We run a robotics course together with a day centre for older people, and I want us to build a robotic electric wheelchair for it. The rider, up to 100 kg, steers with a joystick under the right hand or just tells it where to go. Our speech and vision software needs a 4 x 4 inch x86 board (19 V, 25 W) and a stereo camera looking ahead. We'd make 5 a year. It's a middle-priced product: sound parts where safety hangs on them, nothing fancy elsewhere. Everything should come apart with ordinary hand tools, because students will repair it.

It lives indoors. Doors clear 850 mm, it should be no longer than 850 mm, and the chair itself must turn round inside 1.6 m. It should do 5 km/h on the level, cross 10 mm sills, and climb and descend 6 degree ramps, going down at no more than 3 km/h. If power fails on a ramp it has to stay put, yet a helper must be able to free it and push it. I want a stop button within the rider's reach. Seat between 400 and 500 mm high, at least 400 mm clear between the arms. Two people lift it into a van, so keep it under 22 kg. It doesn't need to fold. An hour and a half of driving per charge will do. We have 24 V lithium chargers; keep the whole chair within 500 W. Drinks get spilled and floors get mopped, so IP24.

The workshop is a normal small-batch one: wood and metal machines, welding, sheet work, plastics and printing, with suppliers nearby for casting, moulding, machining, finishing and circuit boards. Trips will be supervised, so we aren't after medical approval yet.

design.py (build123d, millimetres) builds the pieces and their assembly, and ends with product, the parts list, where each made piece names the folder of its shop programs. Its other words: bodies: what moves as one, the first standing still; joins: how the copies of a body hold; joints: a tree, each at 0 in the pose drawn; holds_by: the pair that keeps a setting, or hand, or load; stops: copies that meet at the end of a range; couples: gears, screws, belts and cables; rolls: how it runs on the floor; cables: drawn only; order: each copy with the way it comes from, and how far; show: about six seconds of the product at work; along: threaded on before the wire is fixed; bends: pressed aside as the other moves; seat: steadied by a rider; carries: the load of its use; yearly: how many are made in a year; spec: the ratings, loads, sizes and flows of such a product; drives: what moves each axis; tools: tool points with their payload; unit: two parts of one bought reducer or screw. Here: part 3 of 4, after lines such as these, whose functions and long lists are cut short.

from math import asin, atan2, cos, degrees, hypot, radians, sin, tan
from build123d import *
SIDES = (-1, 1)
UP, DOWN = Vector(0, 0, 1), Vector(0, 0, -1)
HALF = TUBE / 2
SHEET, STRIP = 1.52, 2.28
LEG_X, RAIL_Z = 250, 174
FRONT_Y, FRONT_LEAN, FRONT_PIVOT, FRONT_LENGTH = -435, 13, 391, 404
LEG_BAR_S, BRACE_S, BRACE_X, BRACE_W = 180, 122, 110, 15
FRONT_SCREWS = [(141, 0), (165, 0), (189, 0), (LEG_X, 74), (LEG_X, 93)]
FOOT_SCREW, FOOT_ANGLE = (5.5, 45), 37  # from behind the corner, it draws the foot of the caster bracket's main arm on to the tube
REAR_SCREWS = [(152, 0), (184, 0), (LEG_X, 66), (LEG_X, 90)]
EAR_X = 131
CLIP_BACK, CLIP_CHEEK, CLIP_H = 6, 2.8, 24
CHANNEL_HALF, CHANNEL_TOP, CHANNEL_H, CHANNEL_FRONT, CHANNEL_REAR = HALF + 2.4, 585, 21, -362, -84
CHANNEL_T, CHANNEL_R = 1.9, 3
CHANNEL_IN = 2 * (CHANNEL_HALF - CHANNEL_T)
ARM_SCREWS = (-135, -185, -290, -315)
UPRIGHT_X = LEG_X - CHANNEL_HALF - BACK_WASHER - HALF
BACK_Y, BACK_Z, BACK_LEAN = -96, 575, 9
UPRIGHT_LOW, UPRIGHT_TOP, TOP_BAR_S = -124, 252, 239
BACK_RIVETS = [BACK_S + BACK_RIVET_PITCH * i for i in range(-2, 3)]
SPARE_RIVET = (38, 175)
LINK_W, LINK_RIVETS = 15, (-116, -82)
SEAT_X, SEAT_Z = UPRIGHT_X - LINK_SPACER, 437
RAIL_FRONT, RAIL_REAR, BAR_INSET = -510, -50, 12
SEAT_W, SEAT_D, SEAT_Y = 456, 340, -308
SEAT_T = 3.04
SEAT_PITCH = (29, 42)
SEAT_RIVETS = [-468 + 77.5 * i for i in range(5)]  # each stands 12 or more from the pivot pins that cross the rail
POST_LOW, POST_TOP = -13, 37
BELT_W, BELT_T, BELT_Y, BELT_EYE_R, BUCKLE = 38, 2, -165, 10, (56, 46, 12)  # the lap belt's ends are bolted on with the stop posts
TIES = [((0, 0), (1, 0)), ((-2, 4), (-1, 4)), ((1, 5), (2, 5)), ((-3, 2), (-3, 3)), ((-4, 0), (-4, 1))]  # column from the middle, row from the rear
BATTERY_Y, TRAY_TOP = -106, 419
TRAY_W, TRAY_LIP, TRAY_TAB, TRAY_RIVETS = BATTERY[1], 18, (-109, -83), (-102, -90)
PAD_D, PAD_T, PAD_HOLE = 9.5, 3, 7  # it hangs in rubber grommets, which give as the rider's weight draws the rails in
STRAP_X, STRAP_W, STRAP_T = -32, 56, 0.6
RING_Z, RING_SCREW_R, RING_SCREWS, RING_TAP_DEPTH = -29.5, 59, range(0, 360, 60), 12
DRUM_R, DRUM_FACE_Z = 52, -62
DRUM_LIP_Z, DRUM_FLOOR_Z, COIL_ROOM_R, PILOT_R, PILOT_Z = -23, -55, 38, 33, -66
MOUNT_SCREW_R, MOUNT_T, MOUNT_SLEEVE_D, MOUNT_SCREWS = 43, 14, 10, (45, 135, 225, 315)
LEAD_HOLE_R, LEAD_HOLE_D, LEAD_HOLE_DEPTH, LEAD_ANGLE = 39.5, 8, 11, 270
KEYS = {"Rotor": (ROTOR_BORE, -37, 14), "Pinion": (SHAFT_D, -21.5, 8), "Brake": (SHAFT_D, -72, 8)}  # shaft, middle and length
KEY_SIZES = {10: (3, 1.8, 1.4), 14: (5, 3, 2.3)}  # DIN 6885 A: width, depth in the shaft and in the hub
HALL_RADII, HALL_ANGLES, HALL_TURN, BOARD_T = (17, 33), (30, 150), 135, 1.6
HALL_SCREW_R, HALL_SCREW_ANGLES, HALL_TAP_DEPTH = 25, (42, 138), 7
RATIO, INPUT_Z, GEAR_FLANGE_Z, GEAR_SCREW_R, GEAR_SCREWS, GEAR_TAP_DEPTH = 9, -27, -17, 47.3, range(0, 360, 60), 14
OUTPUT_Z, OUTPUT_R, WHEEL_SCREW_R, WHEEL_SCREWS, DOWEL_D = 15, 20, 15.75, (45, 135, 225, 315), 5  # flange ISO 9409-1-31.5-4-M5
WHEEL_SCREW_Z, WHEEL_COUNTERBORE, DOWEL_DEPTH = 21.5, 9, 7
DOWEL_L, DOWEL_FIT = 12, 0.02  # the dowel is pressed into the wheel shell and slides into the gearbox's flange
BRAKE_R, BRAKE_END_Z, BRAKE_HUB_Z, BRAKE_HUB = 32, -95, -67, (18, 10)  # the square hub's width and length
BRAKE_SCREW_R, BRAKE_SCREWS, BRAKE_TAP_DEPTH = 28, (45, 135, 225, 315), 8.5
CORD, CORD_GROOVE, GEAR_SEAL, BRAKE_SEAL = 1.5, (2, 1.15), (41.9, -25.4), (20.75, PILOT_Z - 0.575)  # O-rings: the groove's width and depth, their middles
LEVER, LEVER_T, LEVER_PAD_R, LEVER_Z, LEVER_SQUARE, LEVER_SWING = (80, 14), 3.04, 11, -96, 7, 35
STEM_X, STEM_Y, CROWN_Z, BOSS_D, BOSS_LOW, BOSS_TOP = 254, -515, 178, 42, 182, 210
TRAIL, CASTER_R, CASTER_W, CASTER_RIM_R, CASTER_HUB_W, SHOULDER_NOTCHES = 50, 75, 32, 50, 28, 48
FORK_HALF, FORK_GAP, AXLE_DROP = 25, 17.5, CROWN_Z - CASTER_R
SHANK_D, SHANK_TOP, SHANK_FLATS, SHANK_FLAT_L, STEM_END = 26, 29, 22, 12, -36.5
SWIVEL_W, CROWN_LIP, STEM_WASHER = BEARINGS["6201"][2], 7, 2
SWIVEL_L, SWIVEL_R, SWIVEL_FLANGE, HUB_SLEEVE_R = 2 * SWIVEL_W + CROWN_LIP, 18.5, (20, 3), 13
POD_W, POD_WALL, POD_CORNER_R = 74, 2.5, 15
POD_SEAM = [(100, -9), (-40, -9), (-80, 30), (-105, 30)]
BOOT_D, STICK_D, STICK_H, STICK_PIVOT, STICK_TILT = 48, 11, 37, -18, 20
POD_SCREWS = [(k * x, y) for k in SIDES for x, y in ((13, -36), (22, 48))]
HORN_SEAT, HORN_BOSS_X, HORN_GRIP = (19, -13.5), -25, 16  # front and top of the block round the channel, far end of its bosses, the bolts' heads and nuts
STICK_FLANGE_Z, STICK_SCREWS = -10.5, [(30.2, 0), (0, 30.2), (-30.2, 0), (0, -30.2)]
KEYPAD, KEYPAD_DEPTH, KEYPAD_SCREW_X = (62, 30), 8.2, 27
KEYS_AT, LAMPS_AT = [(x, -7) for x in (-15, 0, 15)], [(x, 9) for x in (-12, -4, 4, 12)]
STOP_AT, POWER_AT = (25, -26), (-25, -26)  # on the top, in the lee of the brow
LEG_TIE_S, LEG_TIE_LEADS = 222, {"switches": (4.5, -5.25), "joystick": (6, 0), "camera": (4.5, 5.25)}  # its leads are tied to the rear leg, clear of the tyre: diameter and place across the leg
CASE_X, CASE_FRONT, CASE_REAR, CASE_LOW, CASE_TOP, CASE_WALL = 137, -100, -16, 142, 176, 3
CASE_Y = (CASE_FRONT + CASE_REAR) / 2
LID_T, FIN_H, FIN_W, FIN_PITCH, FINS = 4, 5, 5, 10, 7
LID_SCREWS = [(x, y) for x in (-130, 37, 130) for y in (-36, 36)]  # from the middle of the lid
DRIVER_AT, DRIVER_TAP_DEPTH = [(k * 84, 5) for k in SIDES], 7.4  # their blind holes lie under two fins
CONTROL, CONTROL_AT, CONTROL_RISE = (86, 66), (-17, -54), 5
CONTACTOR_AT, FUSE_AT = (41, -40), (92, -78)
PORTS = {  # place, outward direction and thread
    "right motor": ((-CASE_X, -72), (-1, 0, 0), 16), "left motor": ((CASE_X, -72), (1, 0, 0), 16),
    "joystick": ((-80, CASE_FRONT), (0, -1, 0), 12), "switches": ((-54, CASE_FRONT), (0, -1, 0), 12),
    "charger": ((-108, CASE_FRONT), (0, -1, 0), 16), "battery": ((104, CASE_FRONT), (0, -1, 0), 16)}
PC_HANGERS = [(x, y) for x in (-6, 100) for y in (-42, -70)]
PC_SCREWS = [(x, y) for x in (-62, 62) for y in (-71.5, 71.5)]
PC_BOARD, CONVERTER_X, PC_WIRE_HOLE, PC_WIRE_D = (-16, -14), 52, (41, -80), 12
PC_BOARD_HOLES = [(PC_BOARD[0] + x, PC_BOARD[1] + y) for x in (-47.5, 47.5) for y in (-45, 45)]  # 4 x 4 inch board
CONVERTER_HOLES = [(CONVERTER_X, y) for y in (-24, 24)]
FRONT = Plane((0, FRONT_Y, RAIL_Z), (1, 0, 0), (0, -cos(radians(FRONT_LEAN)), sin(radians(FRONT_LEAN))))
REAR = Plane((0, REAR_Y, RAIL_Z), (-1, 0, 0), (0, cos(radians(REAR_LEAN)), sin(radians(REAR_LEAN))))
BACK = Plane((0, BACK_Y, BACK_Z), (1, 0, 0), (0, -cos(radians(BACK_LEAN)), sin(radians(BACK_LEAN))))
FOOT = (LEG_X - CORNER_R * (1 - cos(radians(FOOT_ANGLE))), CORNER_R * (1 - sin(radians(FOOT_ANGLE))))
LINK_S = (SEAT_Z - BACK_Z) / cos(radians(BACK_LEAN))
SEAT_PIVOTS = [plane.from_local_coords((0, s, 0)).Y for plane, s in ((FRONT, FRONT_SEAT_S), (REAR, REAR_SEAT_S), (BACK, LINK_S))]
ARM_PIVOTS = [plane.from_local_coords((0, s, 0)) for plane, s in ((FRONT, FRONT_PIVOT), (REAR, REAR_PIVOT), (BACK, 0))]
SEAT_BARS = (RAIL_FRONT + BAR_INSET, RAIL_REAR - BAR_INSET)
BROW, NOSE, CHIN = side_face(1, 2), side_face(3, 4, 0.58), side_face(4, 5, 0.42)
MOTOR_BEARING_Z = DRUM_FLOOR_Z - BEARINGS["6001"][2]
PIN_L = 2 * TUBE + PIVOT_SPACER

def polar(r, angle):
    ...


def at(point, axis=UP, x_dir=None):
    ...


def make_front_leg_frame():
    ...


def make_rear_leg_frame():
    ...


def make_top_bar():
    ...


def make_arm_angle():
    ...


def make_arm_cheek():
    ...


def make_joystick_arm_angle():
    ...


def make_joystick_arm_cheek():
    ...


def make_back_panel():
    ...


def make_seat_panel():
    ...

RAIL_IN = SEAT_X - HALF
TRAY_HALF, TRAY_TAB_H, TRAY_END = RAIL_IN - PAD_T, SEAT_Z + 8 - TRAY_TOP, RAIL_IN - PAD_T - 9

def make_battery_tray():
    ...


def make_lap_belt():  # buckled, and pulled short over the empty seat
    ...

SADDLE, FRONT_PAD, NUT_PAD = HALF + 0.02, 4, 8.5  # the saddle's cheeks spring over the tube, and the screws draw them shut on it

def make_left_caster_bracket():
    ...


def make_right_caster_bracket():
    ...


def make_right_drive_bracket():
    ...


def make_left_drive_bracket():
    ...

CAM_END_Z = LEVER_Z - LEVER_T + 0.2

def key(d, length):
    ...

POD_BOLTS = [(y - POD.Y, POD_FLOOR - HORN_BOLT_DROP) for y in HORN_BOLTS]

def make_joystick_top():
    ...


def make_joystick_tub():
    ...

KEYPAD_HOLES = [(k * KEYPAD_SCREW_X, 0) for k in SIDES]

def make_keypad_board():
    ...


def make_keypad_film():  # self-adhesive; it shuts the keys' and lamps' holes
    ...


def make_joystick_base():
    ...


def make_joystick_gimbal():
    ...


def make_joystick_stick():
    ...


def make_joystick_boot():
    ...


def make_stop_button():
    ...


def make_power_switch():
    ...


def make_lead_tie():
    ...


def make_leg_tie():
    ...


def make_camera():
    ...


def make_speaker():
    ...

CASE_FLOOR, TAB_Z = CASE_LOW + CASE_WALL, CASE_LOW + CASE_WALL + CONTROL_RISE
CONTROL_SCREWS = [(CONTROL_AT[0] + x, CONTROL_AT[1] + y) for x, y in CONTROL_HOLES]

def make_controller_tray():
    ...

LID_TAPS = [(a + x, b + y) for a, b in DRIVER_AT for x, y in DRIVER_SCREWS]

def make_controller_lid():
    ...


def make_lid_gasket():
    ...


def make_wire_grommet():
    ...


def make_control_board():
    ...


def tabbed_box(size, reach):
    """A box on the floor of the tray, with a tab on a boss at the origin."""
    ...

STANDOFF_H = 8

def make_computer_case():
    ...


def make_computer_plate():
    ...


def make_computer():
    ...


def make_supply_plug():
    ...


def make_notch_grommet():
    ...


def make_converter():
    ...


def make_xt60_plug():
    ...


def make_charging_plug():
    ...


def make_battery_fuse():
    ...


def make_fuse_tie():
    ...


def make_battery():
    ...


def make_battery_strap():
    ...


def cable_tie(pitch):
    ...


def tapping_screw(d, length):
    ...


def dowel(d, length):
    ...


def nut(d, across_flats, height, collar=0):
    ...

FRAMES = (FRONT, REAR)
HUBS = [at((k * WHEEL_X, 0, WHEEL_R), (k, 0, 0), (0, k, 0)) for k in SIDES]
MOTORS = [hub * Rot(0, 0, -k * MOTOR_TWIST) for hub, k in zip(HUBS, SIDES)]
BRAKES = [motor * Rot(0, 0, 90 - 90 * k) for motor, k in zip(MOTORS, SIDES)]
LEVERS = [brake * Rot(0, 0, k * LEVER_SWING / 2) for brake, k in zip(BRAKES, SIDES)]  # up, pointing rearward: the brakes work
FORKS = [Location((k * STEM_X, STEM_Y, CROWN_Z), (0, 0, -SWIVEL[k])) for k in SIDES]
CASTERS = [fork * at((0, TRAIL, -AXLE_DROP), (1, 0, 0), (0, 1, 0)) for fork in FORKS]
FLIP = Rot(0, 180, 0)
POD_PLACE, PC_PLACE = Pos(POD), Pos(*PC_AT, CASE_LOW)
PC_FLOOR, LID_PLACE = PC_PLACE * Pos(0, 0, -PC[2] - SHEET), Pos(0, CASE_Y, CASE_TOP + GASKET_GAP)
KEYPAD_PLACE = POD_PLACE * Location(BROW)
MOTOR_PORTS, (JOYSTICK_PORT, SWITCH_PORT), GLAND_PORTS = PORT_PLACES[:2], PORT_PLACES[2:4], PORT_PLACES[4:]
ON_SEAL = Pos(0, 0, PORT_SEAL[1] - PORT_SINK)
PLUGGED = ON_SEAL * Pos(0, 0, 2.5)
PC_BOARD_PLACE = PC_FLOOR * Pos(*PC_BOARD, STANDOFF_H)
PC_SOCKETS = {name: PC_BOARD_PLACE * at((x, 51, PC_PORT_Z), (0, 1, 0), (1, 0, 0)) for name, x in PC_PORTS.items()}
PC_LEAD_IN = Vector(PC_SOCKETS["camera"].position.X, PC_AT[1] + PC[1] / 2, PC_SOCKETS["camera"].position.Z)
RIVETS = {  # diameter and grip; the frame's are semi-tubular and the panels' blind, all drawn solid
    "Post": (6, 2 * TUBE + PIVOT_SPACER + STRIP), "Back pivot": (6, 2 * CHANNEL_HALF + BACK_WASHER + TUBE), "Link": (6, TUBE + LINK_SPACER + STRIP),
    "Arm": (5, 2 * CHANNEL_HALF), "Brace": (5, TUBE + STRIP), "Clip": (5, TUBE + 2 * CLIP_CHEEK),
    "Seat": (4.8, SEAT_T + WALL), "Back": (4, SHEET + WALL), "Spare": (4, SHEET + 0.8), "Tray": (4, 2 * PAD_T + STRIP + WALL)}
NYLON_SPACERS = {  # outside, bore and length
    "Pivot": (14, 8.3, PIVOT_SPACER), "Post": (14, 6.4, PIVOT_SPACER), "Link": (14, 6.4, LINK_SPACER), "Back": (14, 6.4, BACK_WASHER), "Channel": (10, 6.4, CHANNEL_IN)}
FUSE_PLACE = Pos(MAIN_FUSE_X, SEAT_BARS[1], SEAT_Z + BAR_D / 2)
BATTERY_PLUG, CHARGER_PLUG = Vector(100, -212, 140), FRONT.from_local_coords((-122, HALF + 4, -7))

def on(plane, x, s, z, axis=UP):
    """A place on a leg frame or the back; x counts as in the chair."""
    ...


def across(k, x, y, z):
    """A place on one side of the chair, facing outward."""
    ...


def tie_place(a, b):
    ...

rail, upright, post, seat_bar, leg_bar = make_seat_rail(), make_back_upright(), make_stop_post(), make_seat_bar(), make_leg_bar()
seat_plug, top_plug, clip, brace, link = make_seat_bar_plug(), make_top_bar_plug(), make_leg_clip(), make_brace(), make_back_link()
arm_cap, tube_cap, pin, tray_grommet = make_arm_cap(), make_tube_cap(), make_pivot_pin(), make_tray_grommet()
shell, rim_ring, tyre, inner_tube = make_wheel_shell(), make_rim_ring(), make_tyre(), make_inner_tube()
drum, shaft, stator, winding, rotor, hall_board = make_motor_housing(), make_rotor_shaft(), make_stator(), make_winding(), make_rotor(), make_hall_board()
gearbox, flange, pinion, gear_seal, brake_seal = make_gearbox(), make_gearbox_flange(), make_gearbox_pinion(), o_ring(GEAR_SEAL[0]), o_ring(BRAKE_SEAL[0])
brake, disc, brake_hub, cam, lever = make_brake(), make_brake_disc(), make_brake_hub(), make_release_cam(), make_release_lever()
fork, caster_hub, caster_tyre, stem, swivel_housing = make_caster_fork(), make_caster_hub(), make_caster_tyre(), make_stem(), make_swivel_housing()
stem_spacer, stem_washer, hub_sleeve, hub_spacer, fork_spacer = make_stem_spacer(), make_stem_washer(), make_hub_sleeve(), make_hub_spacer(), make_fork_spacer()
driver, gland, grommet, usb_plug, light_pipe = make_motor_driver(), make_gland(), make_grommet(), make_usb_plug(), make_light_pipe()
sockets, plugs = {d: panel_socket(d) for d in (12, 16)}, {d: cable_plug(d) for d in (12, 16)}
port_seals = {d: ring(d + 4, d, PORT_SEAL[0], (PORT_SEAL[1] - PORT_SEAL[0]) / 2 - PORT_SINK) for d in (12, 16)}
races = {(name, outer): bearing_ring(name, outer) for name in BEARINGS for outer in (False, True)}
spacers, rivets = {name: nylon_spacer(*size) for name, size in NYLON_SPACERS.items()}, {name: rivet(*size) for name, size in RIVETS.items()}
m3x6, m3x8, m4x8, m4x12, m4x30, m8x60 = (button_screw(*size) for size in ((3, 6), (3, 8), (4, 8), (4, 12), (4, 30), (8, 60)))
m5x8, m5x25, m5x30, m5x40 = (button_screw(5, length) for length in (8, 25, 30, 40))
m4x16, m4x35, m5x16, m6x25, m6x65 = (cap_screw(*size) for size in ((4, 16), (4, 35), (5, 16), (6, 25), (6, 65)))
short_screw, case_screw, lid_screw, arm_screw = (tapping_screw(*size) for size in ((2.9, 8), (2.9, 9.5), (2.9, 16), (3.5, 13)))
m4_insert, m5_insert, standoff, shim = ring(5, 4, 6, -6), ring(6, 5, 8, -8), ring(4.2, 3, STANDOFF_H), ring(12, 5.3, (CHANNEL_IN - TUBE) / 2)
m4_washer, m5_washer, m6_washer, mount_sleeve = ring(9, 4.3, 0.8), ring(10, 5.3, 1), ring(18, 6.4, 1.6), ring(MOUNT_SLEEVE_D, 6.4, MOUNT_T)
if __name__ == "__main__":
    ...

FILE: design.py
    m5_nut, m6_nut, m8_nut, m12_nut, switch_nut, port_nut = nut(5, 8, 4.7, 1.5), nut(6, 10, 5.2, 1.8), nut(8, 13, 6.8, 2.4), nut(12, 18, 6), nut(12, 14, 2.5), nut(16, 22, 5)
    keys = {name: at((0, d / 2 - KEY_SIZES[d][1], middle), (0, 1, 0), UP) for name, (d, middle, length) in KEYS.items()}
    rotor_key, pinion_key, brake_key = (key(d, length) for d, middle, length in KEYS.values())
    wheel_dowel, foot_screw = dowel(DOWEL_D, DOWEL_L), tapping_screw(*FOOT_SCREW)
    short_tie, long_tie = (cable_tie(pitch) for pitch in SEAT_PITCH)
    bar_ends = [(k, SEAT_X, y, SEAT_Z) for k in SIDES for y in SEAT_BARS]
    top_ends = [(k, UPRIGHT_X, *tuple(BACK.from_local_coords((0, TOP_BAR_S, 0)))[1:]) for k in SIDES]
    link_pins = [(k, *tuple(BACK.from_local_coords((0, s, 0)))[1:]) for k in SIDES for s in LINK_RIVETS]
    assembly = Compound(children=[
        Location(FRONT) * make_front_leg_frame(),  # Front leg frame-1
        Location(REAR) * make_rear_leg_frame(),  # Rear leg frame-1
        *[Location(p) * Pos(0, LEG_BAR_S) * leg_bar for p in FRAMES],  # Leg bar
        *[Location(p) * Location((k * LEG_X, LEG_BAR_S), 90 - 90 * k) * clip for p in FRAMES for k in SIDES],  # Leg clip
        *[on(p, k * LEG_X, LEG_BAR_S, HALF + CLIP_CHEEK) * rivets["Clip"] for p in FRAMES for k in SIDES],  # Clip rivet
        *[Location(p) * Location((k * BRACE_X, 0, HALF), (0, 0, 90 - k * degrees(atan2(LEG_X - BRACE_X, BRACE_S)))) * brace for p in FRAMES for k in SIDES],  # Brace
        *[on(p, k * x, s, HALF + STRIP) * rivets["Brace"] for p in FRAMES for k in SIDES for x, s in ((BRACE_X, 0), (LEG_X, BRACE_S))],  # Brace rivet
        *[Pos(k * SEAT_X, 0, SEAT_Z) * rail for k in SIDES],  # Seat rail
        *[Pos(0, y, SEAT_Z) * seat_bar for y in SEAT_BARS],  # Seat bar
        *[across(k, x - HALF, y, z) * FLIP * seat_plug for k, x, y, z in bar_ends],  # Seat bar plug
        *[at((k * (x - HALF), y, z), (-k, 0, 0), BACK.z_dir) * top_plug for k, x, y, z in top_ends],  # Top bar plug
        *[across(k, x - HALF, y, z) * m5_insert for k, x, y, z in bar_ends + top_ends],  # Plug insert
        *[across(k, x + HALF, y, z) * m5x25 for k, x, y, z in bar_ends + top_ends],  # Bar screw
        Pos(0, SEAT_Y, SEAT_Z + HALF) * make_seat_panel(),  # Seat panel-1
        Pos(0, BATTERY_Y, TRAY_TOP) * make_battery_tray(),  # Battery tray-1
        *[Pos(k * SEAT_X, y, SEAT_Z + HALF + SEAT_T) * rivets["Seat"] for k in SIDES for y in SEAT_RIVETS],  # Seat rivet
        *[across(k, RAIL_IN, y, SEAT_Z) * FLIP * tray_grommet for k in SIDES for y in TRAY_RIVETS],  # Tray grommet
        *[across(k, TRAY_HALF - STRIP - PAD_T, y, SEAT_Z) * FLIP * rivets["Tray"] for k in SIDES for y in TRAY_RIVETS],  # Tray rivet
        *[across(k, SEAT_X + HALF, y, SEAT_Z) * spacers["Pivot"] for k in SIDES for y in SEAT_PIVOTS[:2]],  # Pivot spacer
        *[across(k, LEG_X + HALF, y, SEAT_Z) * pin for k in SIDES for y in SEAT_PIVOTS[:2]],  # Pivot pin
        *[across(k, RAIL_IN, y, SEAT_Z) * FLIP * m5_washer for k in SIDES for y in SEAT_PIVOTS[:2]],  # Pivot washer
        *[across(k, RAIL_IN - 1, y, SEAT_Z) * FLIP * m5x8 for k in SIDES for y in SEAT_PIVOTS[:2]],  # Pivot screw
        *[across(k, SEAT_X + HALF, SEAT_PIVOTS[2], SEAT_Z) * spacers["Post"] for k in SIDES],  # Post spacer
        *[Location(BACK) * Pos(k * LEG_X, LINK_S) * post for k in SIDES],  # Stop post
        *[across(k, LEG_X + HALF, SEAT_PIVOTS[2], SEAT_Z) * rivets["Post"] for k in SIDES],  # Post rivet
        Pos(-LEG_X, 0, CHANNEL_TOP) * make_joystick_arm_angle(),  # Joystick arm angle-1
        Pos(LEG_X, 0, CHANNEL_TOP) * make_arm_angle(),  # Arm angle-1
        across(1, CHANNEL_IN / 2 - LEG_X, 0, CHANNEL_TOP) * make_joystick_arm_cheek(),  # Joystick arm cheek-1
        across(1, CHANNEL_IN / 2 + LEG_X, 0, CHANNEL_TOP) * make_arm_cheek(),  # Arm cheek-1
        *[Pos(k * LEG_X, 0, CHANNEL_TOP) * arm_cap for k in SIDES],  # Arm cap
        *[Pos(k * LEG_X, y, CHANNEL_TOP - CHANNEL_T) * FLIP * arm_screw for k in SIDES for y in ARM_SCREWS],  # Arm screw
        *[across(k, x, p.Y, p.Z) * shim for k in SIDES for p in ARM_PIVOTS[:2] for x in (LEG_X - CHANNEL_IN / 2, LEG_X + HALF)],  # Arm washer
        *[across(k, LEG_X + CHANNEL_HALF, p.Y, p.Z) * rivets["Arm"] for k in SIDES for p in ARM_PIVOTS[:2]],  # Arm rivet
        *[across(k, LEG_X - CHANNEL_IN / 2, BACK_Y, BACK_Z) * spacers["Channel"] for k in SIDES],  # Channel spacer
        *[across(k, UPRIGHT_X + HALF, BACK_Y, BACK_Z) * spacers["Back"] for k in SIDES],  # Back spacer
        *[across(k, LEG_X + CHANNEL_HALF, BACK_Y, BACK_Z) * rivets["Back pivot"] for k in SIDES],  # Back pivot rivet
        *[Location(BACK) * Pos(k * UPRIGHT_X, 0) * upright for k in SIDES],  # Back upright
        Location(BACK) * Pos(0, TOP_BAR_S) * make_top_bar(),  # Top bar-1
        Location(BACK) * Pos(0, 0, HALF) * make_back_panel(),  # Back panel-1
        *[on(BACK, k * UPRIGHT_X, s, HALF + SHEET) * rivets["Back"] for k in SIDES for s in BACK_RIVETS],  # Back rivet
        on(BACK, *SPARE_RIVET, HALF + SHEET) * rivets["Spare"],  # Spare rivet-1
        on(BACK, *SPARE_RIVET, HALF, DOWN) * m4_washer,  # Rivet washer-1

        *[Location(BACK) * at((k * RAIL_IN, 0, 0), (-k, 0, 0), (0, 1, 0)) * link for k in SIDES],  # Back link
        *[across(k, RAIL_IN, y, z) * spacers["Link"] for k, y, z in link_pins],  # Link spacer
        *[across(k, UPRIGHT_X + HALF, y, z) * spacers["Link"] for k, y, z in link_pins[::2]],  # Link spacer
        Location() * make_lap_belt(),  # Lap belt-1
        *[across(k, LEG_X + HALF, y, z) * m6x65 for k, y, z in link_pins[::2]],  # Belt bolt
        *[across(k, RAIL_IN - STRIP - BELT_T, y, z) * FLIP * m6_nut for k, y, z in link_pins[::2]],  # Belt nut
        *[across(k, UPRIGHT_X + HALF, y, z) * rivets["Link"] for k, y, z in link_pins[1::2]],  # Link rivet
        *[at((k * SEAT_X, y, SEAT_Z), (0, way, 0), (1, 0, 0)) * tube_cap for y, way in ((RAIL_FRONT, -1), (RAIL_REAR, 1)) for k in SIDES],  # Tube cap
        *[Location(p) * at((k * x, s, 0), (0, 1, 0), (1, 0, 0)) * tube_cap for p, x, s in ((BACK, UPRIGHT_X, UPRIGHT_TOP), (FRONT, LEG_X, FRONT_LENGTH), (BACK, LEG_X, LINK_S + POST_TOP)) for k in SIDES],  # Tube cap

        Location(FRONT) * make_right_caster_bracket(),  # Right caster bracket-1
        Location(FRONT) * make_left_caster_bracket(),  # Left caster bracket-1
        *[on(FRONT, k * x, s, -SADDLE - NUT_PAD, DOWN) * m4_insert for k in SIDES for x, s in FRONT_SCREWS],  # Caster insert
        *[on(FRONT, k * x, s, SADDLE + FRONT_PAD) * m4x30 for k in SIDES for x, s in FRONT_SCREWS],  # Caster bracket screw
        *[on(FRONT, k * FOOT[0], FOOT[1], -HALF, DOWN) * foot_screw for k in SIDES],  # Foot screw
        *[Pos(k * STEM_X, STEM_Y, CROWN_Z) * stem for k in SIDES],  # Stem
        *[place * fork for place in FORKS],  # Caster fork
        *[place * swivel_housing for place in FORKS],  # Swivel housing
        *[place * Pos(0, 0, z) * races["6201", False] for place in FORKS for z in (-SWIVEL_W, -SWIVEL_L)],  # Swivel inner ring
        *[place * Pos(0, 0, z) * races["6201", True] for place in FORKS for z in (-SWIVEL_W, -SWIVEL_L)],  # Swivel outer ring
        *[place * Pos(0, 0, SWIVEL_W - SWIVEL_L) * stem_spacer for place in FORKS],  # Stem spacer
        *[place * Pos(0, 0, -SWIVEL_L - STEM_WASHER) * stem_washer for place in FORKS],  # Stem washer
        *[place * Pos(0, 0, -SWIVEL_L - STEM_WASHER) * FLIP * m12_nut for place in FORKS],  # Stem nut
        *[place * caster_hub for place in CASTERS],  # Caster hub
        *[place * hub_sleeve for place in CASTERS],  # Hub sleeve
        *[place * caster_tyre for place in CASTERS],  # Caster tyre
        *[place * Pos(0, 0, z) * races["608", False] for place in CASTERS for z in (-CASTER_HUB_W / 2, CASTER_HUB_W / 2 - 7)],  # Caster inner ring
        *[place * Pos(0, 0, z) * races["608", True] for place in CASTERS for z in (-CASTER_HUB_W / 2, CASTER_HUB_W / 2 - 7)],  # Caster outer ring
        *[place * Pos(0, 0, 7 - CASTER_HUB_W / 2) * hub_spacer for place in CASTERS],  # Hub spacer
        *[place * Pos(0, 0, z) * fork_spacer for place in CASTERS for z in (-FORK_HALF, CASTER_HUB_W / 2)],  # Fork spacer
        *[place * Pos(0, 0, -FORK_HALF) * FLIP * m8x60 for place in CASTERS],  # Caster axle
        *[place * Pos(0, 0, FORK_HALF) * m8_nut for place in CASTERS],  # Caster nut

        Location(REAR) * make_right_drive_bracket(),  # Right drive bracket-1
        Location(REAR) * make_left_drive_bracket(),  # Left drive bracket-1
        *[on(REAR, k * x, s, -SADDLE - NUT_PAD, DOWN) * m5_insert for k in SIDES for x, s in REAR_SCREWS],  # Drive insert
        *[on(REAR, k * x, s, SADDLE + FRONT_PAD) * m5x30 for k in SIDES for x, s in REAR_SCREWS],  # Drive bracket screw
        *[motor * drum for motor in MOTORS],  # Motor housing
        *[motor * Pos(0, 0, MOTOR_BEARING_Z) * races["6001", False] for motor in MOTORS],  # Motor inner ring
        *[motor * Pos(0, 0, MOTOR_BEARING_Z) * races["6001", True] for motor in MOTORS],  # Motor outer ring
        *[motor * Pos(*polar(LEAD_HOLE_R, LEAD_ANGLE), DRUM_FACE_Z) * grommet for motor in MOTORS],  # Cable grommet
        *[motor * Location((0, 0, DRUM_FLOOR_Z), HALL_TURN) * hall_board for motor in MOTORS],  # Hall board
        *[motor * Pos(*polar(HALL_SCREW_R, HALL_TURN + a), DRUM_FLOOR_Z + BOARD_T) * m3x6 for motor in MOTORS for a in HALL_SCREW_ANGLES],  # Hall screw
        *[motor * stator for motor in MOTORS],  # Stator
        *[motor * winding for motor in MOTORS],  # Winding
        *[motor * shaft for motor in MOTORS],  # Rotor shaft
        *[motor * rotor for motor in MOTORS],  # Rotor
        *[motor * keys["Rotor"] * rotor_key for motor in MOTORS],  # Rotor key
        *[motor * keys["Pinion"] * pinion_key for motor in MOTORS],  # Pinion key
        *[motor * keys["Brake"] * brake_key for motor in MOTORS],  # Brake key
        *[motor * gearbox for motor in MOTORS],  # Gearbox
        *[motor * pinion for motor in MOTORS],  # Gearbox pinion
        *[hub * flange for hub in HUBS],  # Gearbox flange
        *[motor * Pos(0, 0, GEAR_SEAL[1]) * gear_seal for motor in MOTORS],  # Gearbox seal
        *[motor * Pos(*polar(GEAR_SCREW_R, a), GEAR_FLANGE_Z) * m4x16 for motor in MOTORS for a in GEAR_SCREWS],  # Gearbox screw
        *[motor * brake_hub for motor in MOTORS],  # Brake hub
        *[place * brake for place in BRAKES],  # Brake
        *[place * disc for place in BRAKES],  # Brake disc
        *[place * Pos(0, 0, BRAKE_SEAL[1]) * brake_seal for place in BRAKES],  # Brake seal
        *[place * Pos(*polar(BRAKE_SCREW_R, a), BRAKE_END_Z) * FLIP * m4x35 for place in BRAKES for a in BRAKE_SCREWS],  # Brake screw
        *[place * cam for place in LEVERS],  # Release cam
        *[place * Pos(0, 0, LEVER_Z - LEVER_T) * lever for place in LEVERS],  # Release lever
        *[place * Pos(0, 0, LEVER_Z - LEVER_T) * FLIP * m4_washer for place in LEVERS],  # Lever washer
        *[place * Pos(0, 0, LEVER_Z - LEVER_T - 0.8) * FLIP * m4x8 for place in LEVERS],  # Lever screw
        *[hub * Pos(WHEEL_SCREW_R, 0, OUTPUT_Z + DOWEL_DEPTH - DOWEL_L) * wheel_dowel for hub in HUBS],  # Wheel dowel
        *[hub * shell for hub in HUBS],  # Wheel shell
        *[hub * tyre for hub in HUBS],  # Tyre
        *[hub * inner_tube for hub in HUBS],  # Inner tube
        *[hub * rim_ring for hub in HUBS],  # Rim ring
        *[hub * Pos(*polar(RING_SCREW_R, a), RING_Z) * FLIP * m4x12 for hub in HUBS for a in RING_SCREWS],  # Ring screw
        *[hub * Pos(*polar(WHEEL_SCREW_R, a), WHEEL_SCREW_Z) * m5x16 for hub in HUBS for a in WHEEL_SCREWS],  # Wheel screw
        *[hub * Pos(*polar(MOUNT_SCREW_R, a), DRUM_FACE_Z) * FLIP * mount_sleeve for hub in HUBS for a in MOUNT_SCREWS],  # Motor sleeve
        *[hub * Pos(*polar(MOUNT_SCREW_R, a), DRUM_FACE_Z - MOUNT_T) * FLIP * m6_washer for hub in HUBS for a in MOUNT_SCREWS],  # Motor washer
        *[hub * Pos(*polar(MOUNT_SCREW_R, a), DRUM_FACE_Z - MOUNT_T - 1.6) * FLIP * m6x25 for hub in HUBS for a in MOUNT_SCREWS],  # Motor screw

        POD_PLACE * make_joystick_top(),  # Joystick top-1
        POD_PLACE * make_joystick_tub(),  # Joystick tub-1
        POD_PLACE * make_joystick_base(),  # Joystick base-1
        POD_PLACE * Pos(0, 0, STICK_PIVOT) * make_joystick_gimbal(),  # Joystick gimbal-1
        POD_PLACE * Pos(0, 0, STICK_PIVOT) * make_joystick_stick(),  # Joystick stick-1
        POD_PLACE * make_joystick_boot(),  # Joystick boot-1
        *[POD_PLACE * Pos(x, y, STICK_FLANGE_Z) * FLIP * short_screw for x, y in STICK_SCREWS],  # Joystick screw
        KEYPAD_PLACE * Pos(0, 0, -KEYPAD_DEPTH - BOARD_T) * make_keypad_board(),  # Keypad board-1
        *[KEYPAD_PLACE * Pos(x, y, -KEYPAD_DEPTH - BOARD_T) * FLIP * short_screw for x, y in KEYPAD_HOLES],  # Keypad screw
        *[KEYPAD_PLACE * Pos(x, y) * light_pipe for x, y in LAMPS_AT],  # Light pipe
        KEYPAD_PLACE * make_keypad_film(),  # Keypad film-1
        POD_PLACE * Location(NOSE) * Pos(0, 0, -POD_WALL) * make_camera(),  # Camera-1
        POD_PLACE * Location(CHIN) * Pos(0, 0, -POD_WALL) * make_speaker(),  # Speaker-1
        POD_PLACE * Pos(STOP_AT) * make_stop_button(),  # Stop button-1
        POD_PLACE * Pos(POWER_AT) * make_power_switch(),  # Power switch-1
        *[POD_PLACE * Pos(x, y, -POD_WALL) * FLIP * switch_nut for x, y in (STOP_AT, POWER_AT)],  # Switch nut
        POD_PLACE * make_lead_tie(),  # Lead tie-1
        Location(REAR) * Pos(LEG_X, LEG_TIE_S) * make_leg_tie(),  # Leg tie-1
        *[POD_PLACE * Pos(x, y, POD_SEAM[0][1] - 4) * FLIP * case_screw for x, y in POD_SCREWS],  # Housing screw
        *[POD_PLACE * across(-1, HORN_GRIP, y, z) * Rot(0, 0, 90) * m5_nut for y, z in POD_BOLTS],  # Housing nut
        *[POD_PLACE * across(1, HORN_GRIP, y, z) * m5x40 for y, z in POD_BOLTS],  # Housing bolt

        Location() * make_controller_tray(),  # Controller tray-1
        *[on(REAR, k * EAR_X, 0, -HALF) * m5_insert for k in SIDES],  # Ear insert
        *[on(REAR, k * EAR_X, 0, HALF) * m5x25 for k in SIDES],  # Ear screw
        Pos(0, CASE_Y, CASE_TOP) * make_lid_gasket(),  # Lid gasket-1
        LID_PLACE * make_controller_lid(),  # Controller lid-1
        *[LID_PLACE * Pos(x, y, LID_T) * lid_screw for x, y in LID_SCREWS],  # Lid screw
        *[LID_PLACE * Pos(x, y) * FLIP * driver for x, y in DRIVER_AT],  # Motor driver
        *[LID_PLACE * Pos(x, y, -3) * FLIP * m3x8 for x, y in LID_TAPS],  # Driver screw
        Pos(*CONTROL_AT, TAB_Z) * make_control_board(),  # Control board-1
        *[Pos(x, y, TAB_Z + BOARD_T) * short_screw for x, y in CONTROL_SCREWS],  # Board screw
        Location((*CONTACTOR_AT, TAB_Z), (0, 0, 90)) * tabbed_box((26, 22, 24), 5),  # Contactor-1
        Pos(*FUSE_AT, TAB_Z) * tabbed_box((30, 12, 13), 5),  # Fuse holder-1
        *[Pos(x, y, TAB_Z + 1.5) * short_screw for x, y in (CONTACTOR_AT, FUSE_AT)],  # Board screw
        *[place * port_seals[16] for place in MOTOR_PORTS + GLAND_PORTS],  # Port seal
        *[place * port_seals[12] for place in (JOYSTICK_PORT, SWITCH_PORT)],  # Socket seal
        *[place * ON_SEAL * sockets[16] for place in MOTOR_PORTS],  # Motor socket
        JOYSTICK_PORT * ON_SEAL * sockets[12],  # Joystick socket-1
        SWITCH_PORT * ON_SEAL * sockets[12],  # Switch socket-1
        *[place * ON_SEAL * gland for place in GLAND_PORTS],  # Gland
        *[place * Pos(0, 0, -CASE_WALL) * FLIP * port_nut for place in MOTOR_PORTS + GLAND_PORTS],  # Port nut
        *[place * Pos(0, 0, -CASE_WALL) * FLIP * Rot(0, 0, 90) * m12_nut for place in (JOYSTICK_PORT, SWITCH_PORT)],  # Socket nut
        *[place * PLUGGED * plugs[16] for place in MOTOR_PORTS],  # Motor plug
        JOYSTICK_PORT * PLUGGED * plugs[12],  # Joystick plug-1
        SWITCH_PORT * PLUGGED * plugs[12],  # Switch plug-1
        PC_PLACE * make_computer_case(),  # Computer case-1
        *[Pos(x, y, CASE_FLOOR) * case_screw for x, y in PC_HANGERS],  # Hanger screw
        Pos(*PC_WIRE_HOLE, CASE_FLOOR) * make_wire_grommet(),  # Wire grommet-1
        at(PC_LEAD_IN, (0, 1, 0), (-1, 0, 0)) * make_notch_grommet(),  # Notch grommet-1
        PC_FLOOR * make_computer_plate(),  # Computer plate-1
        *[PC_FLOOR * Pos(x, y) * FLIP * case_screw for x, y in PC_SCREWS],  # Plate screw
        *[PC_FLOOR * Pos(x, y) * standoff for x, y in PC_BOARD_HOLES],  # Standoff
        PC_BOARD_PLACE * make_computer(),  # Computer-1
        *[PC_SOCKETS[name] * usb_plug for name in ("camera", "serial")],  # USB plug
        PC_SOCKETS["supply"] * make_supply_plug(),  # Supply plug-1
        *[PC_FLOOR * Pos(x, y, STANDOFF_H + BOARD_T) * m3x6 for x, y in PC_BOARD_HOLES],  # Computer screw
        PC_FLOOR * Pos(CONVERTER_X, 0, SHEET) * make_converter(),  # Converter-1
        *[PC_FLOOR * Pos(x, y) * FLIP * m3x6 for x, y in CONVERTER_HOLES],  # Converter screw
        Pos(0, BATTERY_Y, TRAY_TOP) * make_battery(),  # Battery-1
        Pos(STRAP_X, BATTERY_Y, TRAY_TOP) * make_battery_strap(),  # Battery strap-1
        at(BATTERY_PLUG, (0, -1, -1), (1, 0, 0)) * make_xt60_plug(),  # XT60 plug-1
        FUSE_PLACE * make_battery_fuse(),  # Battery fuse-1
        FUSE_PLACE * make_fuse_tie(),  # Fuse tie-1
        at(CHARGER_PLUG, -FRONT.z_dir, (1, 0, 0)) * make_charging_plug(),  # Charging plug-1
        *[tie_place(a, b) * short_tie for a, b in TIES if a[1] == b[1]],  # Short tie
        *[tie_place(a, b) * long_tie for a, b in TIES if a[1] != b[1]],  # Long tie
    ])


def made(name, material, finish, **more):
    return {name: {"folder": name.lower().replace(" ", "_"), "material": material, "finish": finish, **more}}


def bought(what, *names, **more):
    return {name: {"bought": what, **more} for name in names}


def thread(d, pitch, start, end, male=False):
    return {"male": male, "d": d, "pitch": pitch, "from": list(start), "to": list(end)}


def connector(name, d, pitch, contacts, grams):
    return {**bought(f"keyed panel socket M{d}, {contacts}", f"{name} socket", finish="steel", material="brass C360", grams=grams,
                     threads=[thread(d, pitch, (0, 0, 0), (0, 0, -12), True), thread(d, pitch, (0, 0, 2), (0, 0, 10), True)]),
            **bought(f"keyed cable plug M{d}, {contacts}", f"{name} plug", finish=BLACK, material="PA6", grams=grams, threads=[thread(d, pitch, (0, 0, 0), (0, 0, 7.5))])}


def copies(name, *numbers):
    return [f"{name}-{n}" for n in numbers]


def share(name, i, count=1):
    """The i-th lot of count copies."""
    return copies(name, *range((i - 1) * count + 1, i * count + 1))


def put(names, way=UP, travel=40, **more):
    return {"put": names, **(more or {"from": list(Vector(way).normalized()), "travel": travel})}


def group(name, steps, way, travel):
    return [{"group": name, "steps": steps}, put(["@" + name], way, travel)]


def each_side(name, count, outside=1):
    return [put(share(name, i, count), (k * outside, 0, 0), 60) for i, k in enumerate(SIDES, 1)]


def pairs(how, names, others):
    return [[a, b, how] for a, b in zip(names, others * len(names) if len(others) == 1 else others)]


def lead(d, *points, finish="black rubber", place=Location()):
    """A lead on the frame; a point's fourth to sixth numbers fix its direction."""
    spots = [(place * Pos(*p[:3])).position for p in points]
    ways = [(place * Pos(*p[3:])).position - place.position if p[3:] else (spots[min(i + 1, len(spots) - 1)] - s).normalized() + (s - spots[max(i - 1, 0)]).normalized() if 0 < i < len(spots) - 1
            else spots[1] - s if i == 0 else s - spots[i - 1] for i, (p, s) in enumerate(zip(points, spots))]
    return {"d": d, "finish": finish, "through": [["frame", list(s), list(w.normalized())] for s, w in zip(spots, ways)]}


def mirrored(k, *points):
    return [tuple(k * v if i % 3 == 0 else v for i, v in enumerate(p)) for p in points]


def leg_frame_steps(i):
    plane, name = FRAMES[i - 1], ("Front", "Rear")[i - 1]
    bar = [put(share("Leg bar", i)), *[put([clip], plane.x_dir * k, 30) for clip, k in zip(share("Leg clip", i, 2), SIDES)]]
    return [put([f"{name} leg frame-1"]), *group(f"{name} bar", bar, plane.y_dir, 320), put(share("Clip rivet", i, 2), plane.z_dir),
            put(share("Brace", i, 2), plane.z_dir), put(share("Brace rivet", i, 4), plane.z_dir)]


def bar_steps(bar, plugs, inserts):
    return [put([bar]), *[step for plug, insert, k in zip(plugs, inserts, SIDES) for step in (put([plug], (k, 0, 0)), put([insert], (k, 0, 0)))]]


def motor_steps(i, k):
    out, back, side = (k, 0, 0), (-k, 0, 0), ("Right", "Left")[i - 1]
    one = lambda *names: [f"{name}-{i}" for name in names]
    key_way = Plane(MOTORS[i - 1]).y_dir
    rotor = [put(one("Rotor shaft")), put(one("Rotor key"), key_way), put(one("Rotor"), out), put(one("Pinion key"), key_way)]
    gearbox = [put(one("Gearbox", "Gearbox pinion", "Gearbox flange")), put(one("Gearbox seal"), in_place="opened")]
    brake = [put(one("Brake", "Brake disc", "Release cam")), put(one("Brake seal"), out)]
    wheel = [put(one("Wheel shell")), put(one("Wheel dowel"), back, 50), put(one("Tyre"), back, 70), put(one("Inner tube"), in_place="threaded"), put(one("Rim ring"), back), put(share("Ring screw", i, 6), back)]
    bracket = [put([f"{side} drive bracket-1"]), put(share("Drive insert", i, 4), -REAR.z_dir, 12), put(share("Motor sleeve", i, 4), out, 20)]
    return [put(one("Motor housing")), put(one("Motor inner ring", "Motor outer ring"), out, 50), put(one("Cable grommet"), back), put(one("Hall board"), out), put(share("Hall screw", i, 2), out),
            put(one("Stator", "Winding"), out), *group(f"{side} rotor", rotor, out, 60), put(one("Brake key"), key_way), put(one("Brake hub"), back),
            *group(f"{side} gearbox", gearbox, out, 40), put(share("Gearbox screw", i, 6), out, 50), *group(f"{side} brake", brake, back, 40), put(share("Brake screw", i, 4), back),
            *group(f"{side} wheel", wheel, out, 60), put(share("Wheel screw", i, 4), out), *group(f"{side} drive bracket", bracket, back, 60),
            put(share("Motor washer", i, 4), back, 120), put(share("Motor screw", i, 4), back, 120),
            put(one("Release lever"), path=[[-k * 4.5, 0, 0], [0, 80, -40]]), put(one("Lever washer"), back, 12), put(one("Lever screw"), back, 12)]


def arm_steps(i, name):
    steps = [put([f"{name} angle-1"]), put(share("Channel spacer", i), (1, 0, 0)), put(share("Arm cap", i)), put(share("Arm screw", i, 4), DOWN)]
    return [{"group": name, "steps": steps}, put(["@" + name], path=[[-3, 0, 0], [0, 0, 60]]), put([f"{name} cheek-1"], (1, 0, 0)), put(share("Arm rivet", i, 2), (SIDES[i - 1], 0, 0), 60)]


def caster_steps(i, k):
    axis, side = Plane(CASTERS[i - 1]).z_dir, ("Right", "Left")[i - 1]
    rings = lambda name, n: [f"{name} {which} ring-{n}" for which in ("inner", "outer")]
    bracket = [put([f"{side} caster bracket-1"]), put(share("Caster insert", i, 5), -FRONT.z_dir, 12), put(share("Stem", i), DOWN)]
    swivel = [put(share("Swivel housing", i)), put(rings("Swivel", 2 * i), DOWN), put(share("Stem spacer", i)), put(rings("Swivel", 2 * i - 1))]
    sleeve = [put(share("Hub sleeve", i)), put(rings("Caster", 2 * i - 1), -axis), put(share("Hub spacer", i), axis), put(rings("Caster", 2 * i), axis)]
    fork = [put(share("Caster fork", i)), *group(f"{side} swivel", swivel, UP, 40)]
    wheel = [put(share("Caster hub", i)), *group(f"{side} hub sleeve", sleeve, axis, 40), put(share("Caster tyre", i), axis)]
    return [*group(f"{side} caster bracket", bracket, (k, 0, 0), 140), put(share("Caster bracket screw", i, 5), FRONT.z_dir, 31), put(share("Foot screw", i), -FRONT.z_dir, 60),
            *group(f"{side} fork", fork, DOWN, 45), put(share("Stem washer", i), DOWN, 120), put(share("Stem nut", i), DOWN, 120), *group(f"{side} caster wheel", wheel, DOWN, 110),
            *[put([spacer], axis * way, 20) for spacer, way in zip(share("Fork spacer", i, 2), SIDES)], put(share("Caster axle", i), -axis, 70), put(share("Caster nut", i), axis)]


SEAT_STEPS = [
    put(["Seat rail-1"]), *group("front seat bar", bar_steps("Seat bar-1", copies("Seat bar plug", 1, 3), copies("Plug insert", 1, 3)), UP, 40),
    *group("rear seat bar", bar_steps("Seat bar-2", copies("Seat bar plug", 2, 4), copies("Plug insert", 2, 4)), UP, 40),
    put(copies("Bar screw", 1, 2), (-1, 0, 0)), put(["Seat rail-2"], (1, 0, 0)), put(copies("Bar screw", 3, 4), (1, 0, 0)),
    *group("battery tray", [put(["Battery tray-1"]), *each_side("Tray grommet", 2)], DOWN, 40), put(share("Tray rivet", 1, 2), (1, 0, 0)), put(share("Tray rivet", 2, 2), (-1, 0, 0)),
    put(copies("Tube cap", 1, 2), (0, -1, 0)), put(copies("Tube cap", 3, 4), (0, 1, 0)), *each_side("Pivot spacer", 2), *each_side("Post spacer", 1)]
BACK_STEPS = [
    put(["Back upright-1"]), *group("top bar", bar_steps("Top bar-1", copies("Top bar plug", 1, 2), copies("Plug insert", 5, 6)), (1, 0, 0), 40),
    put(["Bar screw-5"], (-1, 0, 0)), put(["Back upright-2"], (1, 0, 0)), put(["Bar screw-6"], (1, 0, 0)),
    put(["Back panel-1"], BACK.z_dir), put(share("Back rivet", 1, 10), BACK.z_dir), put(["Rivet washer-1"], -BACK.z_dir), put(["Spare rivet-1"], BACK.z_dir), put(copies("Tube cap", 5, 6), BACK.y_dir),
    *each_side("Back spacer", 1), *each_side("Link spacer", 2, -1), put(["Link spacer-5"], (-1, 0, 0)), put(["Link spacer-6"], (1, 0, 0))]
STICK_PARTS = ["Joystick base-1", "Joystick gimbal-1", "Joystick stick-1", "Joystick boot-1"]
POD_TOP_STEPS = [
    put(["Joystick top-1"]), put(["Stop button-1", "Power switch-1"]), put(share("Switch nut", 1, 2), DOWN), put(STICK_PARTS, DOWN, 60), put(share("Joystick screw", 1, 4), DOWN),
    put(["Keypad board-1"], -BROW.z_dir, 12), put(share("Keypad screw", 1, 2), -BROW.z_dir, 12), put(share("Light pipe", 1, 4), BROW.z_dir, 12), put(["Keypad film-1"], BROW.z_dir, 12)]
POD_STEPS = [
    put(["Joystick tub-1"]), put(["Speaker-1"], -CHIN.z_dir, 20), put(["Camera-1"], -NOSE.z_dir, 20), put(share("Housing nut", 1, 2)), put(["Lead tie-1"], in_place="tied"),
    *group("joystick top", POD_TOP_STEPS, UP, 60), put(share("Housing screw", 1, 4), DOWN)]
PORT_FITTINGS = [*copies("Motor socket", 1, 2), "Joystick socket-1", "Switch socket-1", *copies("Gland", 1, 2)]
PORT_SEALS = [*copies("Port seal", 1, 2), *copies("Socket seal", 1, 2), *copies("Port seal", 3, 4)]
PORT_NUTS = [*copies("Port nut", 1, 2), *copies("Socket nut", 1, 2), *copies("Port nut", 3, 4)]
CONTROLLER_STEPS = [
    put(["Controller tray-1"]), put(share("Ear insert", 1, 2), REAR.z_dir, 12),
    *[step for (place, out, d), seal, fitting, lock in zip(PORTS.values(), PORT_SEALS, PORT_FITTINGS, PORT_NUTS)
      for step in (*group(fitting.lower(), [put([fitting]), put([seal], -Vector(out), 15)], out, 40), put([lock], -Vector(out), 10))],
    put(["Computer case-1"], DOWN), put(share("Hanger screw", 1, 4)), put(["Wire grommet-1"]), put(["Control board-1", "Contactor-1", "Fuse holder-1"]), put(share("Board screw", 1, 6)), put(["Lid gasket-1"]),
    *group("lid", [put(["Controller lid-1"]), put(share("Motor driver", 1, 2), DOWN), put(share("Driver screw", 1, 8), DOWN)], UP, 40), put(share("Lid screw", 1, 6)), put(["Notch grommet-1"], DOWN),
    *group("computer", [put(["Computer plate-1"]), put(share("Standoff", 1, 4), DOWN), put(["Computer-1", "Converter-1"]), put(share("Computer screw", 1, 4)),
                        put(share("Converter screw", 1, 2), DOWN), put([*share("USB plug", 1, 2), "Supply plug-1"], (0, 1, 0))], DOWN, 40), put(share("Plate screw", 1, 4), DOWN)]

SILVER, BLACK, STEEL, ZINC = "aluminium", "black plastic", "blackened steel", "zinc steel"
TUBING, PLATE, STEEL_SHEET = "aluminium 6061-T6", "aluminium 5052-H32", "structural steel S355"
MOTOR = "frameless inrunner motor 85 x 18, 18 slots, 20 poles, 24 V 220 W, 1.45 N m, with three Hall sensors and a thermistor"
GEARBOX = f"sealed planetary wheel gearbox {RATIO}:1, 45 N m, with output bearings for 2.5 kN"
BRAKE = "enclosed spring-applied brake 64 x 29, 2.5 N m, 24 V 10 W, IP65, with a latching hand release and its switch"
JOYSTICK = "two-axis Hall joystick 5 V, two opposed signals an axis, with centring spring and sealing boot"
NAMES = {1: "right", 2: "left"}

product = {
    "name": "Robotic electric wheelchair",
    "yearly": 5,
    "pieces": {
        **made("Front leg frame", TUBING, SILVER), **made("Rear leg frame", TUBING, SILVER), **made("Seat rail", TUBING, SILVER), **made("Back upright", TUBING, SILVER),
        **made("Stop post", TUBING, SILVER), **made("Seat bar", "aluminium 7075-T6", SILVER), **made("Leg bar", TUBING, SILVER), **made("Top bar", TUBING, SILVER),
        **made("Seat bar plug", "PA12", BLACK), **made("Top bar plug", "PA12", BLACK), **made("Leg clip", "PA12", BLACK),
        **made("Brace", PLATE, SILVER), **made("Back link", PLATE, "#3a4058 paint"), **made("Arm angle", STEEL_SHEET, "#8a8f9c paint"), **made("Arm cheek", STEEL_SHEET, "#8a8f9c paint"),
        **made("Joystick arm angle", STEEL_SHEET, "#8a8f9c paint"), **made("Joystick arm cheek", STEEL_SHEET, "#8a8f9c paint"),
        **made("Arm cap", "beech", "beech"), **made("Pivot pin", "alloy steel 42CrMo4", ZINC, threads=[thread(5, 0.8, (0, 0, -PIN_L), (0, 0, 10 - PIN_L))]),
        **made("Seat panel", TUBING, "#ebe8e4 paint"), **made("Back panel", PLATE, "#dcdae2 paint"), **made("Battery tray", PLATE, SILVER),
        **made("Right caster bracket", "PA12", "#6f93ee plastic"), **made("Left caster bracket", "PA12", "#6f93ee plastic"),
        **made("Right drive bracket", "PA12", "#1c2496 plastic"), **made("Left drive bracket", "PA12", "#1c2496 plastic"),
        **made("Caster fork", "PA12", BLACK), **made("Caster hub", "PA12", BLACK),
        **made("Stem", "alloy steel 42CrMo4", STEEL, threads=[thread(12, 1.25, (0, 0, STEM_END), (0, 0, -SWIVEL_L - 1), True)]),
        **made("Swivel housing", TUBING, "black paint"), **made("Hub sleeve", TUBING, SILVER), **made("Stem washer", "steel C45", STEEL),
        **made("Stem spacer", "steel C45", STEEL), **made("Hub spacer", "steel C45", STEEL), **made("Fork spacer", "steel C45", STEEL),
        **made("Motor housing", TUBING, SILVER), **made("Rotor shaft", "steel C45", STEEL), **made("Wheel shell", TUBING, SILVER), **made("Rim ring", TUBING, SILVER),
        **made("Release lever", "stainless steel 304", "steel"), **made("Keypad film", "PET", "white plastic", flexible=True), **made("Lid gasket", "foam", "black rubber"),
        **made("Hall board", "FR4", "green plastic"), **made("Keypad board", "FR4", "green plastic"), **made("Control board", "FR4", "green plastic"),
        **made("Joystick top", "PA12", "white plastic"), **made("Joystick tub", "PA12", "white plastic"), **made("Controller tray", "PA12", BLACK),
        **made("Controller lid", TUBING, "black paint"), **made("Computer case", "PA12", "#1b1d2c plastic"), **made("Computer plate", PLATE, "black paint"),
        **bought(MOTOR, "Stator", finish="steel", material="electrical steel M270-35A", grams=295), **bought(MOTOR, "Winding", finish="copper", material="copper", grams=160),
        **bought(MOTOR, "Rotor", finish="steel", material="mild steel S235", grams=215),
        **bought(GEARBOX, "Gearbox", finish=SILVER, material=TUBING, grams=380), **bought(GEARBOX, "Gearbox pinion", finish="steel", material="case-hardening steel 16MnCr5", grams=35),
        **bought(GEARBOX, "Gearbox flange", finish="steel", material="alloy steel 42CrMo4", grams=380,
                 threads=[thread(5, 0.8, (*polar(WHEEL_SCREW_R, a), OUTPUT_Z), (*polar(WHEEL_SCREW_R, a), OUTPUT_Z - 12)) for a in WHEEL_SCREWS]),
        **bought(BRAKE, "Brake", finish=STEEL, material="mild steel S235", grams=380), **bought(BRAKE, "Brake disc", finish="dark grey plastic", material="mild steel S235", grams=22),
        **bought(BRAKE, "Release cam", finish="steel", material="stainless steel 420", grams=18, threads=[thread(4, 0.7, (0, 0, CAM_END_Z), (0, 0, CAM_END_Z + 10))]),
        **bought("square hub 18 x 10 for the brake, bore 10 with keyway", "Brake hub", finish="steel", material="steel C45", grams=19),

        **bought("ORING 82x1.5", "Gearbox seal", material="rubber NBR"), **bought("ORING 40x1.5", "Brake seal", material="rubber NBR"),
        **bought("knobbly tyre 224 x 58 for a 5 inch rim", "Tyre", finish="black rubber", material="rubber NR", grams=470),
        **bought("inner tube for a 5 inch rim, with bent Schrader valve and cap", "Inner tube", finish="black rubber", material="rubber NR", grams=90),
        **bought("sealing grommet for two 3 mm leads in a 12 mm hole", "Wire grommet", finish="black rubber", material="rubber EPDM"),
        **bought("slit edge grommet for a 4.5 mm cable in a 9 mm notch", "Notch grommet", finish="black rubber", material="rubber EPDM"),
        **bought("cord grip grommet for a 6 mm cable in an 8 mm hole", "Cable grommet", finish="black rubber", material="rubber EPDM"),
        **bought("vibration grommet 9.5 x 8.3 for a 7 mm hole, with its spacing sleeve", "Tray grommet", finish="black rubber", material="rubber EPDM"),  # drawn as one
        **bought("ribbed solid caster tyre 150 x 32", "Caster tyre", finish="black rubber", material="rubber NR", grams=190),
        **bought("BEARING 6201", "Swivel inner ring", "Swivel outer ring"), **bought("BEARING 6001", "Motor inner ring", "Motor outer ring"), **bought("BEARING 608", "Caster inner ring", "Caster outer ring"),
        **{f"{name} key": {"bought": f"parallel key DIN 6885 A {KEY_SIZES[d][0]} x {KEY_SIZES[d][0]} x {length}", "finish": "steel", "material": "steel C45"} for name, (d, middle, length) in KEYS.items()},
        **bought(JOYSTICK, "Joystick base", finish=BLACK, material="PA6-GF30", grams=45), **bought(JOYSTICK, "Joystick gimbal", finish=BLACK, material="acetal (POM)", grams=2),
        **bought(JOYSTICK, "Joystick stick", finish=STEEL, material="stainless steel 304", grams=16), **bought(JOYSTICK, "Joystick boot", finish="black rubber", material="silicone", grams=4),
        **bought("latching emergency stop button M12, normally closed, 24 V 3 A, IP65", "Stop button", finish="red plastic", material="PA6", grams=12, threads=[thread(12, 1, (0, 0, 0), (0, 0, -11), True)]),
        **bought("flush latching push switch M12, 24 V 5 A, IP65", "Power switch", finish="white plastic", material="PA6", grams=6, threads=[thread(12, 1, (0, 0, 0), (0, 0, -11), True)]),
        **bought("panel nut M12 x 1, 14 across flats", "Switch nut", finish="steel", material="brass C360", threads=[thread(12, 1, (0, 0, 0), (0, 0, 2.5))]),
        **bought("light pipe 3 x 6.5", "Light pipe", finish="clear", material="PC"),
        **bought("USB stereo camera module with microphone and speaker output, 5 V 2.5 W", "Camera", finish=BLACK, material="ABS", grams=12),
        **bought("speaker 8 ohm 1 W", "Speaker", finish=BLACK, material="ABS", grams=10),
        **bought("brushless motor driver 24 V 15 A, 25 A peak, with Hall and thermistor inputs", "Motor driver", finish="dark green plastic", material=TUBING, grams=55),
        **bought("contactor relay 24 V coil 1.6 W, 70 A", "Contactor", finish=BLACK, material="PBT-GF30", grams=38),
        **bought("sealed inline blade fuse holder with 30 A fuse", "Battery fuse", finish=BLACK, material="PA6", grams=18),
        **bought("blade fuse holder with 10 A fuse", "Fuse holder", finish=BLACK, material="PA6", grams=12),
        **bought("moulded USB type A plug", "USB plug", finish=BLACK, material="PVC", grams=5), **bought("moulded barrel plug 5.5 x 2.5", "Supply plug", finish=BLACK, material="PVC", grams=4),
        **bought("x86 computer board 4 x 4 inch with fan cooler, 19 V 25 W", "Computer", finish="dark green plastic", material="FR4", grams=210),
        **bought("DC converter 24 V to 19 V 3 A, fused", "Converter", finish=SILVER, material=TUBING, grams=60, threads=[thread(3, 0.5, (0, y, 0), (0, y, 6)) for x, y in CONVERTER_HOLES]),
        **bought("lithium battery pack 7S4P 24 V 12 Ah with protection board and thermistor", "Battery", finish=BLACK, material="PVC", grams=1500),
        **bought("white hook-and-loop strap 56 wide", "Battery strap", finish="white plastic", material="fabric", grams=6, flexible=True),
        **bought("adjustable lap belt 38 wide, with push-button buckle and steel eyelet ends for M6", "Lap belt", finish=BLACK, material="fabric", grams=200),
        **connector("Motor", 16, 1.5, "three contacts of 25 A and eight of 2 A", 22),
        **connector("Joystick", 12, 1, "A-coded, four contacts of 4 A", 13), **connector("Switch", 12, 1, "T-coded, four contacts of 12 A", 13),
        **bought("sealing washer 20 x 16 x 2", "Port seal", finish="black rubber", material="rubber EPDM"), **bought("sealing washer 16 x 12 x 2", "Socket seal", finish="black rubber", material="rubber EPDM"),
        **bought("GLAND M16", "Gland", finish=BLACK), **bought("gland lock nut M16 x 1.5", "Port nut", finish=BLACK, material="PA6", threads=[thread(16, 1.5, (0, 0, 0), (0, 0, 5))]),
        **bought("XT60 plug 60 A", "XT60 plug", finish="#f59a14 plastic", material="PA6", grams=7),  # a mated pair, drawn as one
        **bought("MR60 three-pole socket 30 A with sunk contacts", "Charging plug", finish="#f59a14 plastic", material="PA6", grams=8),
        **bought("cable tie 2.5 x 100", "Short tie", "Lead tie", finish=BLACK, material="PA6", flexible=True), **bought("cable tie 2.5 x 160", "Long tie", "Fuse tie", "Leg tie", finish=BLACK, material="PA6", flexible=True),
        **bought("ribbed end cap for 11/16 inch square tube", "Tube cap", finish=BLACK, material="LDPE"),
        **{f"{name} spacer": {"bought": f"nylon spacer {outside} x {d} x {length:.3g}", "finish": BLACK, "material": "PA6"} for name, (outside, d, length) in NYLON_SPACERS.items()},
        **bought(f"steel compression sleeve {MOUNT_SLEEVE_D} x 6.4 x {MOUNT_T}", "Motor sleeve", finish=ZINC, material="mild steel S235"),
        **bought("nylon washer 12 x 5.3 x 0.5", "Arm washer", finish=BLACK, material="PA6"),
        **{f"{name} rivet": {"bought": f"RIVET {d}x{round(grip, 2):g}", "material": {4: PLATE, 4.8: "stainless steel 304"}.get(d, "bolt steel 23MnB4")} for name, (d, grip) in RIVETS.items()},
        # Screws that go into metal without a lock nut take medium threadlocker.
        **bought("ISO7380 M5x8", "Pivot screw", finish=ZINC), **bought("ISO7089 M5", "Pivot washer"), **bought("ISO7380 M5x40", "Housing bolt", finish=ZINC), **bought("ISO7040 M5", "Housing nut"),
        **bought("ISO7380 M3x6", "Hall screw", "Computer screw", "Converter screw"), **bought("ISO7380 M3x8", "Driver screw"), **bought("ISO7380 M4x12", "Ring screw"),
        **bought("ISO7380 M4x30", "Caster bracket screw", finish=ZINC), **bought("ISO7380 M5x25", "Bar screw", "Ear screw", finish=ZINC), **bought("ISO7380 M5x30", "Drive bracket screw", finish=ZINC),
        **bought("ISO7380 M8x60", "Caster axle", finish=STEEL), **bought("ISO7040 M8", "Caster nut", finish=STEEL), **bought("ISO4035 M12x1.25", "Stem nut"),
        **bought("ISO4762 M4x16", "Gearbox screw"), **bought("ISO4762 M4x35", "Brake screw"), **bought("ISO4762 M5x16", "Wheel screw", finish=ZINC), **bought("ISO2338 5x12", "Wheel dowel"),
        **bought("ISO7380 M4x8", "Lever screw"), **bought("ISO7089 M4", "Lever washer", "Rivet washer"),
        **bought("ISO4762 M6x65", "Belt bolt", finish=ZINC), **bought("ISO7040 M6", "Belt nut", finish=ZINC),
        **bought("ISO4762 M6x25", "Motor screw"), **bought("large washer 18 x 6.4 x 1.6, ISO 7093", "Motor washer", finish=ZINC, material="mild steel S235"),
        **bought("ISO4035 M12x1", "Socket nut"), **bought("INSERT M4x6", "Caster insert"), **bought("INSERT M5x8", "Plug insert", "Drive insert", "Ear insert"),
        **bought("STANDOFF M3x8", "Standoff"), **bought("TAPPING 2.9x8", "Joystick screw", "Keypad screw", "Board screw"), **bought("TAPPING 2.9x16", "Lid screw"),
        **bought("TAPPING 2.9x9.5", "Housing screw", "Hanger screw", "Plate screw"), **bought("TAPPING 3.5x13", "Arm screw"), **bought("TAPPING 5.5x45", "Foot screw", finish=ZINC)},
    "bodies": {
        "frame": ["Front leg frame-1"],
        **{f"{side} wheel": [f"{name}-{i}" for name in ("Wheel shell", "Rim ring", "Tyre", "Inner tube", "Gearbox flange", "Wheel dowel")] + share("Ring screw", i, 6) + share("Wheel screw", i, 4) for i, side in NAMES.items()},
        **{f"{side} rotor": [f"{name}-{i}" for name in ("Rotor shaft", "Rotor", "Rotor key", "Pinion key", "Brake key", "Gearbox pinion", "Brake hub", "Brake disc", "Motor inner ring")] for i, side in NAMES.items()},
        **{f"{side} lever": [f"{name}-{i}" for name in ("Release lever", "Release cam", "Lever washer", "Lever screw")] for i, side in NAMES.items()},
        **{f"{side} fork": [f"{name}-{i}" for name in ("Caster fork", "Swivel housing", "Hub spacer", "Caster axle", "Caster nut")] + [c for name in ("Swivel outer ring", "Caster inner ring", "Fork spacer") for c in share(name, i, 2)] for i, side in NAMES.items()},
        **{f"{side} caster wheel": [f"Caster hub-{i}", f"Hub sleeve-{i}", f"Caster tyre-{i}", *share("Caster outer ring", i, 2)] for i, side in NAMES.items()},
        "gimbal": ["Joystick gimbal-1"], "stick": ["Joystick stick-1"]},
    "joins": [
        *pairs("glue", share("Leg clip", 1, 4), copies("Leg bar", 1, 1, 2, 2)), *pairs("glue", share("Seat bar plug", 1, 4), copies("Seat bar", 1, 2, 1, 2)),
        *pairs("glue", share("Top bar plug", 1, 2), ["Top bar-1"]), *pairs("stake", share("Post rivet", 1, 2), copies("Stop post", 1, 2)),
